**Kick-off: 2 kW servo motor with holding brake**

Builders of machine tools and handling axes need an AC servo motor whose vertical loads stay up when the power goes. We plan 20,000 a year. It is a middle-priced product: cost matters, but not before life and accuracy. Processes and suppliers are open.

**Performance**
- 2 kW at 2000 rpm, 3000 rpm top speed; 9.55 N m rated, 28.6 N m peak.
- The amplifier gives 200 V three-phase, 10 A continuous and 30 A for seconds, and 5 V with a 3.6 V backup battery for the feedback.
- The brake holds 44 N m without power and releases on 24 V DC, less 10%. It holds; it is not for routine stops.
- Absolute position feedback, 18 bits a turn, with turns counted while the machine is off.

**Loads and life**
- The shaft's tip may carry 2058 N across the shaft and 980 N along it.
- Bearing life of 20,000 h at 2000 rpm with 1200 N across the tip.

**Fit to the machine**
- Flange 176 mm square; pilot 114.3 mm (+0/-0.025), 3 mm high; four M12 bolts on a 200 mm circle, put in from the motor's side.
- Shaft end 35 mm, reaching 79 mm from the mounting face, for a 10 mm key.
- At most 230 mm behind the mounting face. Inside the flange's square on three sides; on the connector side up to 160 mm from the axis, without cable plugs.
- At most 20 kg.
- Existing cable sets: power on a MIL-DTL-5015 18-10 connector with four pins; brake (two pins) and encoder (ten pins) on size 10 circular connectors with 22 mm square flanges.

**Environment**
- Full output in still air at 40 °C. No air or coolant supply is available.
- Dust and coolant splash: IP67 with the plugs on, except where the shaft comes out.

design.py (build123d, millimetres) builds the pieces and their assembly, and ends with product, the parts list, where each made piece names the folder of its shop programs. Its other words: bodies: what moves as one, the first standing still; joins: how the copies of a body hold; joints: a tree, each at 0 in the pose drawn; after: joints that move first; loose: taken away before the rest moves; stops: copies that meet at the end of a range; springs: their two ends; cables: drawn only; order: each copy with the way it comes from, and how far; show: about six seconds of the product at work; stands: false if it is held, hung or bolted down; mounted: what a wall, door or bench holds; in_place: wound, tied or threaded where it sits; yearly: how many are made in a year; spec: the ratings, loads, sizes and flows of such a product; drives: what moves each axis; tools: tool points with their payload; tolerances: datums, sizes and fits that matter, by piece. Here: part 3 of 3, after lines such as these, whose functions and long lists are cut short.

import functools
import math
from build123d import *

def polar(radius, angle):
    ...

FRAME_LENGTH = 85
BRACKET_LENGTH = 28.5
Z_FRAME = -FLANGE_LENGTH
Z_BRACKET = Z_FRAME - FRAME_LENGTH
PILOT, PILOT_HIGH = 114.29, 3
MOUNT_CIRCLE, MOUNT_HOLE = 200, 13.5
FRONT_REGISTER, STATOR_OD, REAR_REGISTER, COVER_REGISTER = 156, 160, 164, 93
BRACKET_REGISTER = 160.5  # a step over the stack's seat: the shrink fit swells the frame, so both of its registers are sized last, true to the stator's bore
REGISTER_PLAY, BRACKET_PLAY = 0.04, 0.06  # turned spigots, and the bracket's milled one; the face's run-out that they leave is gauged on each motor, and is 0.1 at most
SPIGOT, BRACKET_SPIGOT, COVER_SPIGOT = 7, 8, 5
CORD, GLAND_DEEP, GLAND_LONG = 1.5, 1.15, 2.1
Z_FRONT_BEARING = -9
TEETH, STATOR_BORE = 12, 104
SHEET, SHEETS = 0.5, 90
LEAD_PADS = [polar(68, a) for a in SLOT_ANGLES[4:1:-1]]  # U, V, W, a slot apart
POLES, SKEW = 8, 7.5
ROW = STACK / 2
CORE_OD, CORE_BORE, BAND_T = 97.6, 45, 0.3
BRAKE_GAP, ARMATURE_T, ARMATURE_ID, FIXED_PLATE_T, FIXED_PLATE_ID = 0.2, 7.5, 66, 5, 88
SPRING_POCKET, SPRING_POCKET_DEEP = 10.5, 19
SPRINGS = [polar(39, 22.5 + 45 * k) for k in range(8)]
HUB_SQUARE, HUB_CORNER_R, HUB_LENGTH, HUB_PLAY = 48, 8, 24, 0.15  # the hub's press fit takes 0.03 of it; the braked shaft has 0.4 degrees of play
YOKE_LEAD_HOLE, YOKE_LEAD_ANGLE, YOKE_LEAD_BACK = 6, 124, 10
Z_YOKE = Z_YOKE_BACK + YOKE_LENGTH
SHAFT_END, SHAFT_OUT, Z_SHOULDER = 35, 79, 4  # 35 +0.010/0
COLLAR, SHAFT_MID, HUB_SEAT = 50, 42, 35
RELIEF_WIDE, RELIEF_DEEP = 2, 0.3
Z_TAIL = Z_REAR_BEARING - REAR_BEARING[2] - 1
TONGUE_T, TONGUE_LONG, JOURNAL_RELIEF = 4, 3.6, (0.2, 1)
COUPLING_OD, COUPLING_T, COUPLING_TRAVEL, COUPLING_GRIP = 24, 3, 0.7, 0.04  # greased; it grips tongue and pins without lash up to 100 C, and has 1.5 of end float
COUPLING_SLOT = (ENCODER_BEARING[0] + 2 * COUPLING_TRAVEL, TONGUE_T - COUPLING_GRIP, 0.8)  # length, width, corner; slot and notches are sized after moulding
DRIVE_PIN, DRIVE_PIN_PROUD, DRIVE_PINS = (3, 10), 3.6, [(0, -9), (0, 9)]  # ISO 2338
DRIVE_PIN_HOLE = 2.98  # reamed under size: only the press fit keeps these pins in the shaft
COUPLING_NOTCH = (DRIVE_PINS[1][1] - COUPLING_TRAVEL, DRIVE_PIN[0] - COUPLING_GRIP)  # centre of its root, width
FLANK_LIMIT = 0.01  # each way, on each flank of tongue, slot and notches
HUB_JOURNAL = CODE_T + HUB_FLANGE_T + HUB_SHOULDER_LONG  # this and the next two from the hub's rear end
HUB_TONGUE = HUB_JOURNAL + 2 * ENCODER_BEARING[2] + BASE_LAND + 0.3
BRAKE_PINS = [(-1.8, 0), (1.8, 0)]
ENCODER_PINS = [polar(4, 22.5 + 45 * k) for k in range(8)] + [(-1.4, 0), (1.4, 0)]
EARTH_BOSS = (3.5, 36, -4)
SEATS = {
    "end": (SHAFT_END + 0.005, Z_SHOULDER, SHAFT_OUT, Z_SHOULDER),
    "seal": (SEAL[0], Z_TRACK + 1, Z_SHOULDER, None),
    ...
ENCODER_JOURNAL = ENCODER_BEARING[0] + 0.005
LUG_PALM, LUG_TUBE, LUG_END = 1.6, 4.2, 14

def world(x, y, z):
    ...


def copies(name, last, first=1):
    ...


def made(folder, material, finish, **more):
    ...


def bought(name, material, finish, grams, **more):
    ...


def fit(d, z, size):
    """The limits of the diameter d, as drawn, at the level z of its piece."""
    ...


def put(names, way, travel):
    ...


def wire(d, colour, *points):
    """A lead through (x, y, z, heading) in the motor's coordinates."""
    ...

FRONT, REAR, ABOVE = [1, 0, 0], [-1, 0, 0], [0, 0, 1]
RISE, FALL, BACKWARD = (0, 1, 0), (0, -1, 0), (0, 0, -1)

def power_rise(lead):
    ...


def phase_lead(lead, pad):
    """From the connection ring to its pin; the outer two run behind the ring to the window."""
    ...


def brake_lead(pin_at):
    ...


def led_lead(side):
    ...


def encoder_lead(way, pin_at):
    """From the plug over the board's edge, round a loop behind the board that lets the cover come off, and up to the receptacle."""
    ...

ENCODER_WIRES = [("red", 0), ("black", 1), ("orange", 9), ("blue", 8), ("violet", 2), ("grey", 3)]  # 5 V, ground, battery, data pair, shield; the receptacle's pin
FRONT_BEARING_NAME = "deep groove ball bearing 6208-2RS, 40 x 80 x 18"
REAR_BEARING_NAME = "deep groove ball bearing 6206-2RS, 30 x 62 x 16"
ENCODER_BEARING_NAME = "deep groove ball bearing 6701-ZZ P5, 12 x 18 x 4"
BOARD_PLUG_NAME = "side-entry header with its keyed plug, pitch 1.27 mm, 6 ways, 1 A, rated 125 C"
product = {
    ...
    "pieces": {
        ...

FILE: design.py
        "Stator lamination": made("stator_lamination", "electrical steel M400-50A", "grey steel"),
        "Tooth insulator": made("tooth_insulator", "PBT-GF30 V0", "#e6dcc0 plastic"),
        "Slot liner": made("slot_liner", "PET", "#f1eee2 plastic"),
        "Slot wedge": made("slot_wedge", "PBT-GF30 V0", "#e6dcc0 plastic"),
        "Connection ring": made("connection_ring", "FR4", "green"),
        "Shaft": made("shaft", "steel C45", "bright steel"),
        "Rotor core": made("rotor_core", "sintered steel", "grey steel"),
        "Brake yoke": made("brake_yoke", "mild steel S235", "zinc steel"),
        "Brake bobbin": made("brake_bobbin", "PBT-GF30 V0", "#e6dcc0 plastic"),
        "Brake spring": made("brake_spring", "spring steel", "bright steel"),
        "Brake armature": made("brake_armature", "mild steel S235", "grey steel"),
        "Brake plate": made("brake_plate", "mild steel S235", "grey steel"),
        "Brake disc": made("brake_disc", "mild steel S235", "grey steel"),
        "Brake lining": made("brake_lining", "bakelite", "#5a4632 plastic"),
        "Brake hub": made("brake_hub", "sintered steel", "grey steel"),
        "Brake sleeve": made("brake_sleeve", "free-cutting steel 11SMnPb30", "bright steel"),
        "Encoder base": made("encoder_base", "aluminium A380", "aluminium"),
        "Encoder hub": made("encoder_hub", "stainless steel 303", "bright steel"),
        "Encoder coupling": made("encoder_coupling", "PBT-GF30", "black plastic"),
        "Encoder board": made("encoder_board", "FR4", "green"),
        "Power cap": made("power_cap", "LDPE", "#d8323a plastic", flexible=True),
        "Signal cap": made("signal_cap", "LDPE", "#d8323a plastic", flexible=True),
        # The coils are wound here from bought wire; magnets, code disc and grating come from specialists, made to drawing
        "Stator coil": bought("enamelled copper winding wire 0.71 mm, class 155, 121 turns, 200 V", "copper", "copper", 68),
        "Coil terminal": bought("solder terminal pin 1.2 x 10, tinned brass", "brass, tinned", "tin", 0.1),
        "Brake coil": bought("enamelled copper winding wire 0.5 mm, 555 turns, 16.8 ohm, 24 V 34 W", "copper", "copper", 340),
        "Lead sleeve": bought("silicone glass insulating sleeving, bore 5, wall 0.45", "silicone", "white plastic", 0.15),
        "Rotor magnet": bought("loaf magnet 32 x 22.3 x 6.5, neodymium N38UH, coated", "neodymium magnet", "nickel", 27.5),
        "Magnet band": bought("resin-bonded glass banding tape 0.3 mm", "glass fibre tape", "#d9d2a8 plastic", 4),
        "Front bearing inner": bought(FRONT_BEARING_NAME, "bearing steel 100Cr6", "bright steel", 115),
        "Front bearing outer": bought(FRONT_BEARING_NAME, "bearing steel 100Cr6", "bright steel", 255),
        "Rear bearing inner": bought(REAR_BEARING_NAME, "bearing steel 100Cr6", "bright steel", 60),
        "Rear bearing outer": bought(REAR_BEARING_NAME, "bearing steel 100Cr6", "bright steel", 140),
        "Encoder bearing inner": bought(ENCODER_BEARING_NAME, "bearing steel 100Cr6", "bright steel", 1),
        "Encoder bearing outer": bought(ENCODER_BEARING_NAME, "bearing steel 100Cr6", "bright steel", 2.1),
        "Shaft seal": bought("rotary shaft seal 38 x 62 x 7, type A, nbr", "rubber", "black rubber", 29),
        "Wave washer": bought("wave spring washer for bearing 6206, 61.6 x 52.3 x 0.7, 120 N", "spring steel", "bright steel", 4.6),
        "Shim": bought("shim ring DIN 988 50 x 62 x 0.5", "spring steel", "bright steel", 4),
        "Bearing circlip": bought("shaft circlip DIN 471 40 x 1.75, groove 37.5 x 1.85", "spring steel", "blackened spring steel", 6, flexible=True),
        "Hub circlip": bought("shaft circlip DIN 471 35 x 1.5, groove 33 x 1.6", "spring steel", "blackened spring steel", 4, flexible=True),
        "Core key": bought("parallel key DIN6885 A 14 x 9 x 40, steel C45", "steel C45", "bright steel", 36),
        "Hub key": bought("parallel key DIN6885 A 10 x 8 x 22, steel C45", "steel C45", "bright steel", 12),
        "Flange O-ring": {"bought": f"ORING {FRONT_REGISTER}x{CORD}"},
        "Bracket O-ring": {"bought": f"ORING {STATOR_OD}x{CORD}"},
        "Housing O-ring": {"bought": f"ORING {REAR_REGISTER}x{CORD}"},
        "Cover O-ring": {"bought": f"ORING {COVER_REGISTER}x{CORD}"},
        "Flange screw": {"bought": "ISO4762 M6x25", "finish": "blackened steel"},
        "Housing screw": {"bought": "ISO4762 M6x40", "finish": "blackened steel"},
        "Lock washer": bought("serrated safety lock washer M6, 6.4 x 10 x 0.7", "spring steel", "blackened steel", 0.25),
        "Cover screw": {"bought": "ISO7045 M3x10", "finish": "nickel"},
        "Cover washer": bought("spring lock washer M3, DIN 7980, square section, 3.1 x 5.6 x 1", "spring steel", "nickel", 0.1),
        "Bearing plate screw": {"bought": "ISO4762 M5x30", "finish": "blackened steel"},
        "Brake plate screw": {"bought": "ISO10642 M5x30"},
        "Yoke screw": {"bought": "ISO4762 M5x12", "finish": "blackened steel"},
        "Sealing washer": bought("aluminium sealing washer DIN 7603 A, 5 x 9 x 1", "aluminium", "aluminium", 0.11),
        "Encoder base screw": {"bought": "ISO7045 M3x8"},
        "Board screw": {"bought": "ISO7045 M3x8"},
        "Board dowel": {"bought": "ISO2338 2x8"},
        "Drive pin": {"bought": "ISO2338 3x10"},
        "Earth screw": {"bought": "ISO7045 M4x10"},
        "Earth washer": bought("spring lock washer M4, DIN 7980, square section, 4.1 x 7 x 1.2", "spring steel", "zinc steel", 0.2),
        "Earth lug": bought("crimp ring lug for 2 mm2 wire and an M4 screw", "copper, tinned", "tin", 1.2),
        "Power screw": {"bought": "ISO7045 M3x10", "finish": "blackened steel"},
        "Signal screw": {"bought": "ISO7045 M2.5x8", "finish": "nickel"},
        "Power receptacle": bought("circular receptacle MIL-DTL-5015, MS3102A18-10P, 4 pins, 500 V, 41 A peak, 23 A continuous", "aluminium, brass pins", "#26282a paint", 35),
        "Brake receptacle": bought("circular receptacle size 10, square flange 22, 2 pins, 200 V 10 A", "zinc, brass pins", "nickel", 14),
        "Encoder receptacle": bought("circular receptacle size 10, square flange 22, 10 pins, 100 V 3 A", "zinc, brass pins", "nickel", 15),
        "Power gasket": bought("flange gasket for a shell 18 receptacle, 1 mm, nitrile", "rubber NBR", "black rubber", 0.6),
        "Signal gasket": bought("flange gasket for a size 10 receptacle, 1 mm, nitrile", "rubber NBR", "black rubber", 0.4),
        "Code disc": bought("glass code disc 50 x 16.04 x 1, chrome tracks, absolute", "glass", "clear", 4.4),
        "Grating": bought("glass reticle 6 x 5 x 0.5, chrome slits", "glass", "clear", 0.04),
        "Photo sensor": bought("optical encoder sensor chip, 18 bit absolute, with turn-count input, 5 V 25 mA, QFN-32", "silicon in plastic", "black plastic", 0.2),
        "Turn counter": bought("magnetoresistive turn counter chip, battery-backed, from 10 mT, 3.6 V 0.02 mA, rated 125 C, QFN-16", "silicon in plastic", "black plastic", 0.03),
        "Encoder LED": bought("collimated infrared LED, TO-46 with insulated can, 1.5 V 20 mA", "steel can, glass lens", "nickel", 0.3),
        "Turn-count magnet": bought("ring magnet 10 x 5 x 3, magnetised across, neodymium", "neodymium magnet", "nickel", 1.33),
        "Board socket": bought(BOARD_PLUG_NAME, "PBT-GF30", "white plastic", 0.4),
        "Board plug": bought(BOARD_PLUG_NAME, "PBT-GF30", "white plastic", 0.3),
        "Shaft wrap": bought("rust-inhibiting polyethylene film sleeve 0.1 mm", "LDPE", "#b9bcc2 plastic", 0.9),
        "Rubber band": bought("rubber band 5 x 1", "rubber NR", "#b98a62 rubber", 0.5),
    },
    "bodies": {
        "stator": ["Front flange-1"],
        # The brake disc turns with the rotor but floats along its hub, by half the air gap
        "rotor": ["Shaft-1", "Core key-1", *copies("Rotor core", 2), *copies("Rotor magnet", 2 * POLES), *copies("Magnet band", 2), "Front bearing inner-1", "Bearing circlip-1",
                  "Rear bearing inner-1", "Hub key-1", "Brake hub-1", "Hub circlip-1", "Brake disc-1", "Brake lining-1",
                  *copies("Drive pin", 2), "Encoder coupling-1", "Encoder hub-1", *copies("Encoder bearing inner", 2), "Code disc-1", "Turn-count magnet-1"],
        "armature": ["Brake armature-1"],
        "wrap": ["Shaft wrap-1", "Rubber band-1"],
    },
    "joins": [
        *[[f"Stator lamination-{k}", f"Stator lamination-{k + 1}", "glue"] for k in range(1, SHEETS)],
        *[[name, "Stator frame-1", "press"] for name in copies("Stator lamination", SHEETS, round(RELIEF_WIDE / SHEET) + 1)],
        *[[name, "Stator lamination-1", "glue"] for name in copies("Tooth insulator", TEETH)],
        *[[name, f"Stator lamination-{SHEETS}", "glue"] for name in copies("Tooth insulator", 2 * TEETH, TEETH + 1)],
        *[[f"Stator coil-{k % TEETH + 1}", f"Tooth insulator-{k + 1}", "tie"] for k in range(2 * TEETH)],
        *[[name, "Stator lamination-1", "glue"] for name in copies("Slot liner", TEETH)],
        *[[f"Slot wedge-{k}", f"Stator coil-{k}", "glue"] for k in range(1, TEETH + 1)],
        *[join for k, name in enumerate(copies("Coil terminal", 2 * TEETH)) for join in (
            [name, f"Tooth insulator-{TEETH + k // 2 + 1}", "glue"], [name, f"Stator coil-{k // 2 + 1}", "solder"], [name, "Connection ring-1", "solder"])],
        *[[name, "Shaft-1", "press"] for name in (*copies("Rotor core", 2), "Front bearing inner-1", "Rear bearing inner-1", "Brake hub-1", *copies("Drive pin", 2))],
        ["Bearing liner-1", "Brake housing-1", "press"],
        *[[name, "Encoder base-1", "press"] for name in copies("Board dowel", 2)],
        *[[name, "Encoder base-1", "glue"] for name in copies("Encoder bearing outer", 2)],
        *[[name, "Encoder hub-1", "press"] for name in copies("Encoder bearing inner", 2)],
        *[[f"Rotor magnet-{k + 1}", f"{other}-{k // POLES + 1}", "glue"] for k in range(2 * POLES) for other in ("Rotor core", "Magnet band")],
        ["Bearing circlip-1", "Shaft-1", "snap"], ["Hub circlip-1", "Shaft-1", "snap"], ["Shaft seal-1", "Front flange-1", "press"],
        ["Brake coil-1", "Brake bobbin-1", "tie"], ["Brake bobbin-1", "Brake yoke-1", "glue"], ["Lead sleeve-1", "Brake yoke-1", "glue"],  # potted together
        ["Brake lining-1", "Brake disc-1", "overmould"],
        ["Code disc-1", "Encoder hub-1", "glue"], ["Turn-count magnet-1", "Encoder hub-1", "glue"], ["Encoder LED-1", "Encoder base-1", "glue"],
        ["Photo sensor-1", "Encoder board-1", "solder"], ["Turn counter-1", "Encoder board-1", "solder"], ["Grating-1", "Photo sensor-1", "glue"], ["Board socket-1", "Encoder board-1", "solder"],
        ["Power cap-1", "Power receptacle-1", "press"], ["Signal cap-1", "Brake receptacle-1", "press"], ["Signal cap-2", "Encoder receptacle-1", "press"],
        ["Rubber band-1", "Shaft wrap-1", "tie"],  # a closed band, stretched over the wrap
    ],
    "joints": [
        {"name": "shaft", "type": "hinge", "on": "stator", "moves": "rotor", "at": world(0, 0, Z_FRONT_BEARING), "axis": FRONT, "after": {"brake": BRAKE_GAP}},
        {"name": "brake", "type": "slide", "on": "stator", "moves": "armature", "at": world(0, 0, Z_YOKE + BRAKE_GAP), "axis": REAR, "range": [0, BRAKE_GAP]},
        {"name": "unwrap", "type": "slide", "on": "rotor", "moves": "wrap", "at": world(0, 0, SHAFT_OUT), "axis": FRONT, "range": [0, SHAFT_OUT], "loose": True},
    ],
    "stops": [
        {"joint": "brake", "at": 0, "between": ["Brake armature-1", "Brake lining-1"]},
        {"joint": "brake", "at": BRAKE_GAP, "between": ["Brake armature-1", "Brake yoke-1"]},
    ],
    "springs": [{"copy": f"Brake spring-{k + 1}", "from": ["stator", world(*p, Z_YOKE - SPRING_POCKET_DEEP)], "to": ["armature", world(*p, Z_YOKE + BRAKE_GAP)]} for k, p in enumerate(SPRINGS)],
    "drives": [
        {"joint": "shaft", "by": ["Stator coil-1", "Rotor magnet-1"], "rated": 9.55, "peak": 28.6, "speed": 18000, "brake": True},
    ],
    "tools": [{"on": "Shaft-1", "at": world(0, 0, SHAFT_OUT), "payload_kg": 210}],

    # Supplies, all from the amplifier's cabinet, which is left out with its fuses, its overload trip and the plugs that replace the caps:
    # - 200 V three-phase, 10 A rated and 30 A for seconds, from the amplifier's inverter: the power receptacle's pins A, B, C, leads U, V, W of 2 mm2 with thin ETFE walls, connection ring, twelve coils in star.
    # - Protective earth: the power receptacle's pin D, a lead of 2 mm2, the earth lug on the rear bracket.
    # - 24 V DC, 1.4 A, from the brake relay and its surge absorber: brake receptacle, two leads of 0.5 mm2, brake coil.
    # - 5 V, 0.1 A, and the 3.6 V backup cell, from the amplifier: encoder receptacle, six wires, keyed plug, encoder board; two wires go on to the LED.
    # The cabinet's stop button takes the inverter's torque off and drops the brake relay, so that the springs close the brake.
    # Power and brake leads are drawn through their ways with 60 mm to spare, cut to 30 and soldered with the receptacle lifted; that length folds into its well
    "cables": [
        *[wire(2.2, colour, *phase_lead(lead, pad)) for lead, colour, pad in zip("UVW", ("red", "white", "black"), LEAD_PADS)],
        wire(2.2, "green", (EARTH_BOSS[0], EARTH_BOSS[1] + LUG_END, Z_BRACKET + EARTH_BOSS[2] + LUG_TUBE / 2, RISE), *power_rise("earth")),
        *[wire(1.5, "yellow", *brake_lead(p)) for p in BRAKE_PINS],
        *[wire(0.8, colour, *encoder_lead(k, ENCODER_PINS[n])) for k, (colour, n) in enumerate(ENCODER_WIRES)],
        *[wire(0.8, colour, *led_lead(side)) for side, colour in ((-1, "red"), (1, "black"))],
    ],
    # Every screw in metal that has no lock washer goes in with thread locker.
    "order": [
        {"group": "winding", "steps": [
            {"put": ["Stator lamination-1"]},
            *[put(name, REAR, 10) for name in copies("Stator lamination", SHEETS, 2)],
            put(copies("Slot liner", TEETH), REAR, 60),
            put(copies("Tooth insulator", TEETH), FRONT, 20),
            put(copies("Tooth insulator", 2 * TEETH, TEETH + 1), REAR, 20),
            put(copies("Coil terminal", 2 * TEETH), REAR, 15),
            {"put": copies("Stator coil", TEETH), "in_place": "wound"},
            put(copies("Slot wedge", TEETH), REAR, 80),
            put("Connection ring-1", REAR, 15),  # soldered to the terminals; then the winding is dipped in varnish and baked
            put("Stator frame-1", FRONT, 90)]},  # once it is cold, its registers and glands are finish-bored, with the winding masked
        {"group": "rotor", "steps": [
            {"put": ["Shaft-1"]},
            put(["Core key-1", "Hub key-1"], ABOVE, 25), put(copies("Drive pin", 2), REAR, 15),
            put("Rotor core-1", REAR, 150), put("Rotor core-2", REAR, 130),
            put(copies("Rotor magnet", POLES), FRONT, 150), put(copies("Rotor magnet", 2 * POLES, POLES + 1), REAR, 130),
            {"put": copies("Magnet band", 2), "in_place": "wound"},
            # The rotor is balanced here to G2.5 (42 g mm), with a half key in the output end, by drilling both cores on the circle of their balance holes.
            put("Bearing plate-1", FRONT, 115),
            put(["Front bearing inner-1", "Front bearing outer-1"], FRONT, 110),
            put("Bearing circlip-1", FRONT, 95)]},
        {"group": "bracket", "steps": [
            {"put": ["Rear bracket-1"]},
            put("Earth lug-1", FRONT, 30), put("Earth washer-1", FRONT, 30), put("Earth screw-1", FRONT, 40), put("Bracket O-ring-1", FRONT, 25)]},
        {"group": "brake disc", "steps": [{"put": ["Brake disc-1"]}, put("Brake lining-1", FRONT, 10)]},
        {"group": "brake coil", "steps": [{"put": ["Brake bobbin-1"]}, {"put": ["Brake coil-1"], "in_place": "wound"}]},
        {"group": "brake", "steps": [
            {"put": ["Brake yoke-1"]},
            put("@brake coil", FRONT, 25), put("Lead sleeve-1", [0, *polar(1, YOKE_LEAD_ANGLE)], 15),
            # Each set of springs has been baked compressed at 140 C, and has then pressed with at least 1520 N at the worn gap.
            put(copies("Brake spring", len(SPRINGS)), FRONT, 25), put(copies("Brake sleeve", 3), FRONT, 15),
            # A square mandrel in the yoke's bore centres the disc while the plate is screwed down.
            put("Brake armature-1", FRONT, 25), put("@brake disc", FRONT, 20), put("Brake plate-1", FRONT, 15), put(copies("Brake plate screw", 3), FRONT, 35)]},
        {"group": "housing", "steps": [  # the brake is wired, screwed in and tested on the bench
            {"put": ["Brake housing-1"]},
            put("Bearing liner-1", FRONT, 60),  # then its bore is finish-bored, true to the housing's register
            put("@brake", FRONT, 45), put(copies("Sealing washer", 7, 5), REAR, 30), put(copies("Yoke screw", 3), REAR, 40),
            put("Housing O-ring-1", FRONT, 25)]},
        {"group": "board", "steps": [
            {"put": ["Encoder board-1"]},
            put(["Photo sensor-1", "Turn counter-1"], FRONT, 10), put("Grating-1", FRONT, 10),  # a camera places the grating from the board's dowel holes
            put(["Board socket-1", "Board plug-1"], FRONT, 10)]},  # the plug is pushed in as the cover goes on
        {"group": "encoder", "steps": [  # built in the clean room, and changed as a whole
            {"put": ["Encoder base-1"]},
            put(copies("Board dowel", 2), REAR, 15), put("Encoder LED-1", REAR, 20),
            put(["Encoder bearing inner-1", "Encoder bearing outer-1"], REAR, 15), put("Encoder hub-1", REAR, 25),
            put(["Encoder bearing inner-2", "Encoder bearing outer-2"], FRONT, 15),  # pressed home against 10 N of preload
            put(["Code disc-1", "Turn-count magnet-1"], REAR, 10),  # the disc is centred under a microscope while it turns in these bearings
            put("@board", REAR, 15), put(copies("Board screw", 3), REAR, 15)]},
        {"put": ["Front flange-1"]},
        put("Flange O-ring-1", REAR, 15),
        put("@rotor", REAR, 110), put(copies("Sealing washer", 4), FRONT, 90), put(copies("Bearing plate screw", 4), FRONT, 90), put("Shaft seal-1", FRONT, 90),
        put("@winding", REAR, 175), put(copies("Flange screw", 4), FRONT, 40),
        put("@bracket", REAR, 110), put(copies("Lock washer", 4), REAR, 15), put(copies("Housing screw", 4), REAR, 55),
        put("Brake hub-1", REAR, 80), put("Hub circlip-1", REAR, 55),
        # 24 V releases the brake, so that its disc finds the hub's square; the shaft's nose stands on the press table for hub and rear bearing.
        put("@housing", REAR, 75), put(copies("Lock washer", 8, 5), REAR, 15), put(copies("Housing screw", 8, 5), REAR, 55),
        put(["Rear bearing inner-1", "Rear bearing outer-1"], REAR, 40), put("Wave washer-1", REAR, 20), put("Shim-1", REAR, 20),
        put("Encoder coupling-1", REAR, 20), put("@encoder", REAR, 20), put(copies("Encoder base screw", 4), REAR, 30),  # the commutation offset is then stored in it
        put("Cover O-ring-1", REAR, 30), put("Encoder cover-1", REAR, 35), put(copies("Cover washer", 4), REAR, 30), put(copies("Cover screw", 4), REAR, 40),
        put(["Power gasket-1", *copies("Signal gasket", 2)], ABOVE, 20),
        put(["Power receptacle-1", "Brake receptacle-1", "Encoder receptacle-1"], ABOVE, 25),
        put([*copies("Power screw", 4), *copies("Signal screw", 8)], ABOVE, 40),
        put(["Power cap-1", *copies("Signal cap", 2)], ABOVE, 25),
        put("Shaft wrap-1", FRONT, 85), {"put": ["Rubber band-1"], "in_place": "wound"},
    ],
    "show": [
        {"move": {"unwrap": SHAFT_OUT}, "seconds": 1},
        {"move": {"brake": BRAKE_GAP}, "seconds": 0.2},
        {"move": {"shaft": 90}, "seconds": 0.6},
        {"move": {"shaft": -90}, "seconds": 0.8},
        {"move": {"shaft": 1080}, "seconds": 2.4},
        {"move": {"brake": 0}, "seconds": 0.2},
        {"move": {"unwrap": 0}, "seconds": 0.8},
    ],
    "tolerances": {
        "Shaft": {"features": [
            *[fit(d, (low + high) / 2, [-0.005, 0.005]) for name, (d, low, high, _) in SEATS.items() if name != "seal"],
            *[{"at": [*p, Z_TAIL + DRIVE_PIN[0]], "d": DRIVE_PIN_HOLE, "size": [0, 0.018]} for p in DRIVE_PINS]]},
        "Rotor core": {"features": [fit(CORE_BORE, -ROW / 2, "JS7")]},
        "Brake hub": {"features": [fit(HUB_SEAT, -HUB_LENGTH / 2, "H7")]},
        "Front flange": {"features": [fit(PILOT, PILOT_HIGH / 2, [-0.015, 0.01]), fit(FRONT_REGISTER - REGISTER_PLAY, Z_FRAME - SPIGOT / 2, "js7")]},
        "Stator frame": {"features": [fit(FRONT_REGISTER, -SPIGOT / 2, "JS7"), fit(BRACKET_REGISTER, BRACKET_SPIGOT / 2 - FRAME_LENGTH, "JS7")]},
        "Rear bracket": {"features": [fit(BRACKET_REGISTER - BRACKET_PLAY, BRACKET_SPIGOT / 2, "js7"), fit(REAR_REGISTER, SPIGOT / 2 - BRACKET_LENGTH, "JS7")]},
        "Brake housing": {"features": [fit(REAR_REGISTER - REGISTER_PLAY, SPIGOT / 2, "js7")]},
        "Encoder hub": {"features": [
            fit(ENCODER_JOURNAL, (HUB_JOURNAL + HUB_TONGUE) / 2, [-0.004, 0.001]),
            *[{"at": [0, side * TONGUE_T / 2, HUB_TONGUE + TONGUE_LONG / 2], "place": FLANK_LIMIT} for side in (-1, 1)]]},
        "Encoder coupling": {"features": [
            {"at": [side * x, side * y, -COUPLING_T / 2], "place": FLANK_LIMIT} for x, y in ((0, COUPLING_SLOT[1] / 2), *[(COUPLING_NOTCH[1] / 2, y) for _, y in DRIVE_PINS]) for side in (-1, 1)]},
    },
    "stands": False,
    "mounted": ["Front flange-1"],
    "spec": {
        "grams": 18000, "volts": 200, "watts": 2000, "ip": 67,  # with the plugs on and except at the shaft; the watts are the output
        "mates": [["Front flange-1", f"PCD {MOUNT_CIRCLE}"]],
        "loads": [
            {"on": "Shaft-1", "newtons": 2058, "way": [0, 0, -1], "at": world(0, 0, SHAFT_OUT)},
            {"on": "Shaft-1", "newtons": 980, "way": REAR, "at": world(0, 0, SHAFT_OUT)},
            {"joint": "shaft", "newton_metres": 44},
        ],
    },
}
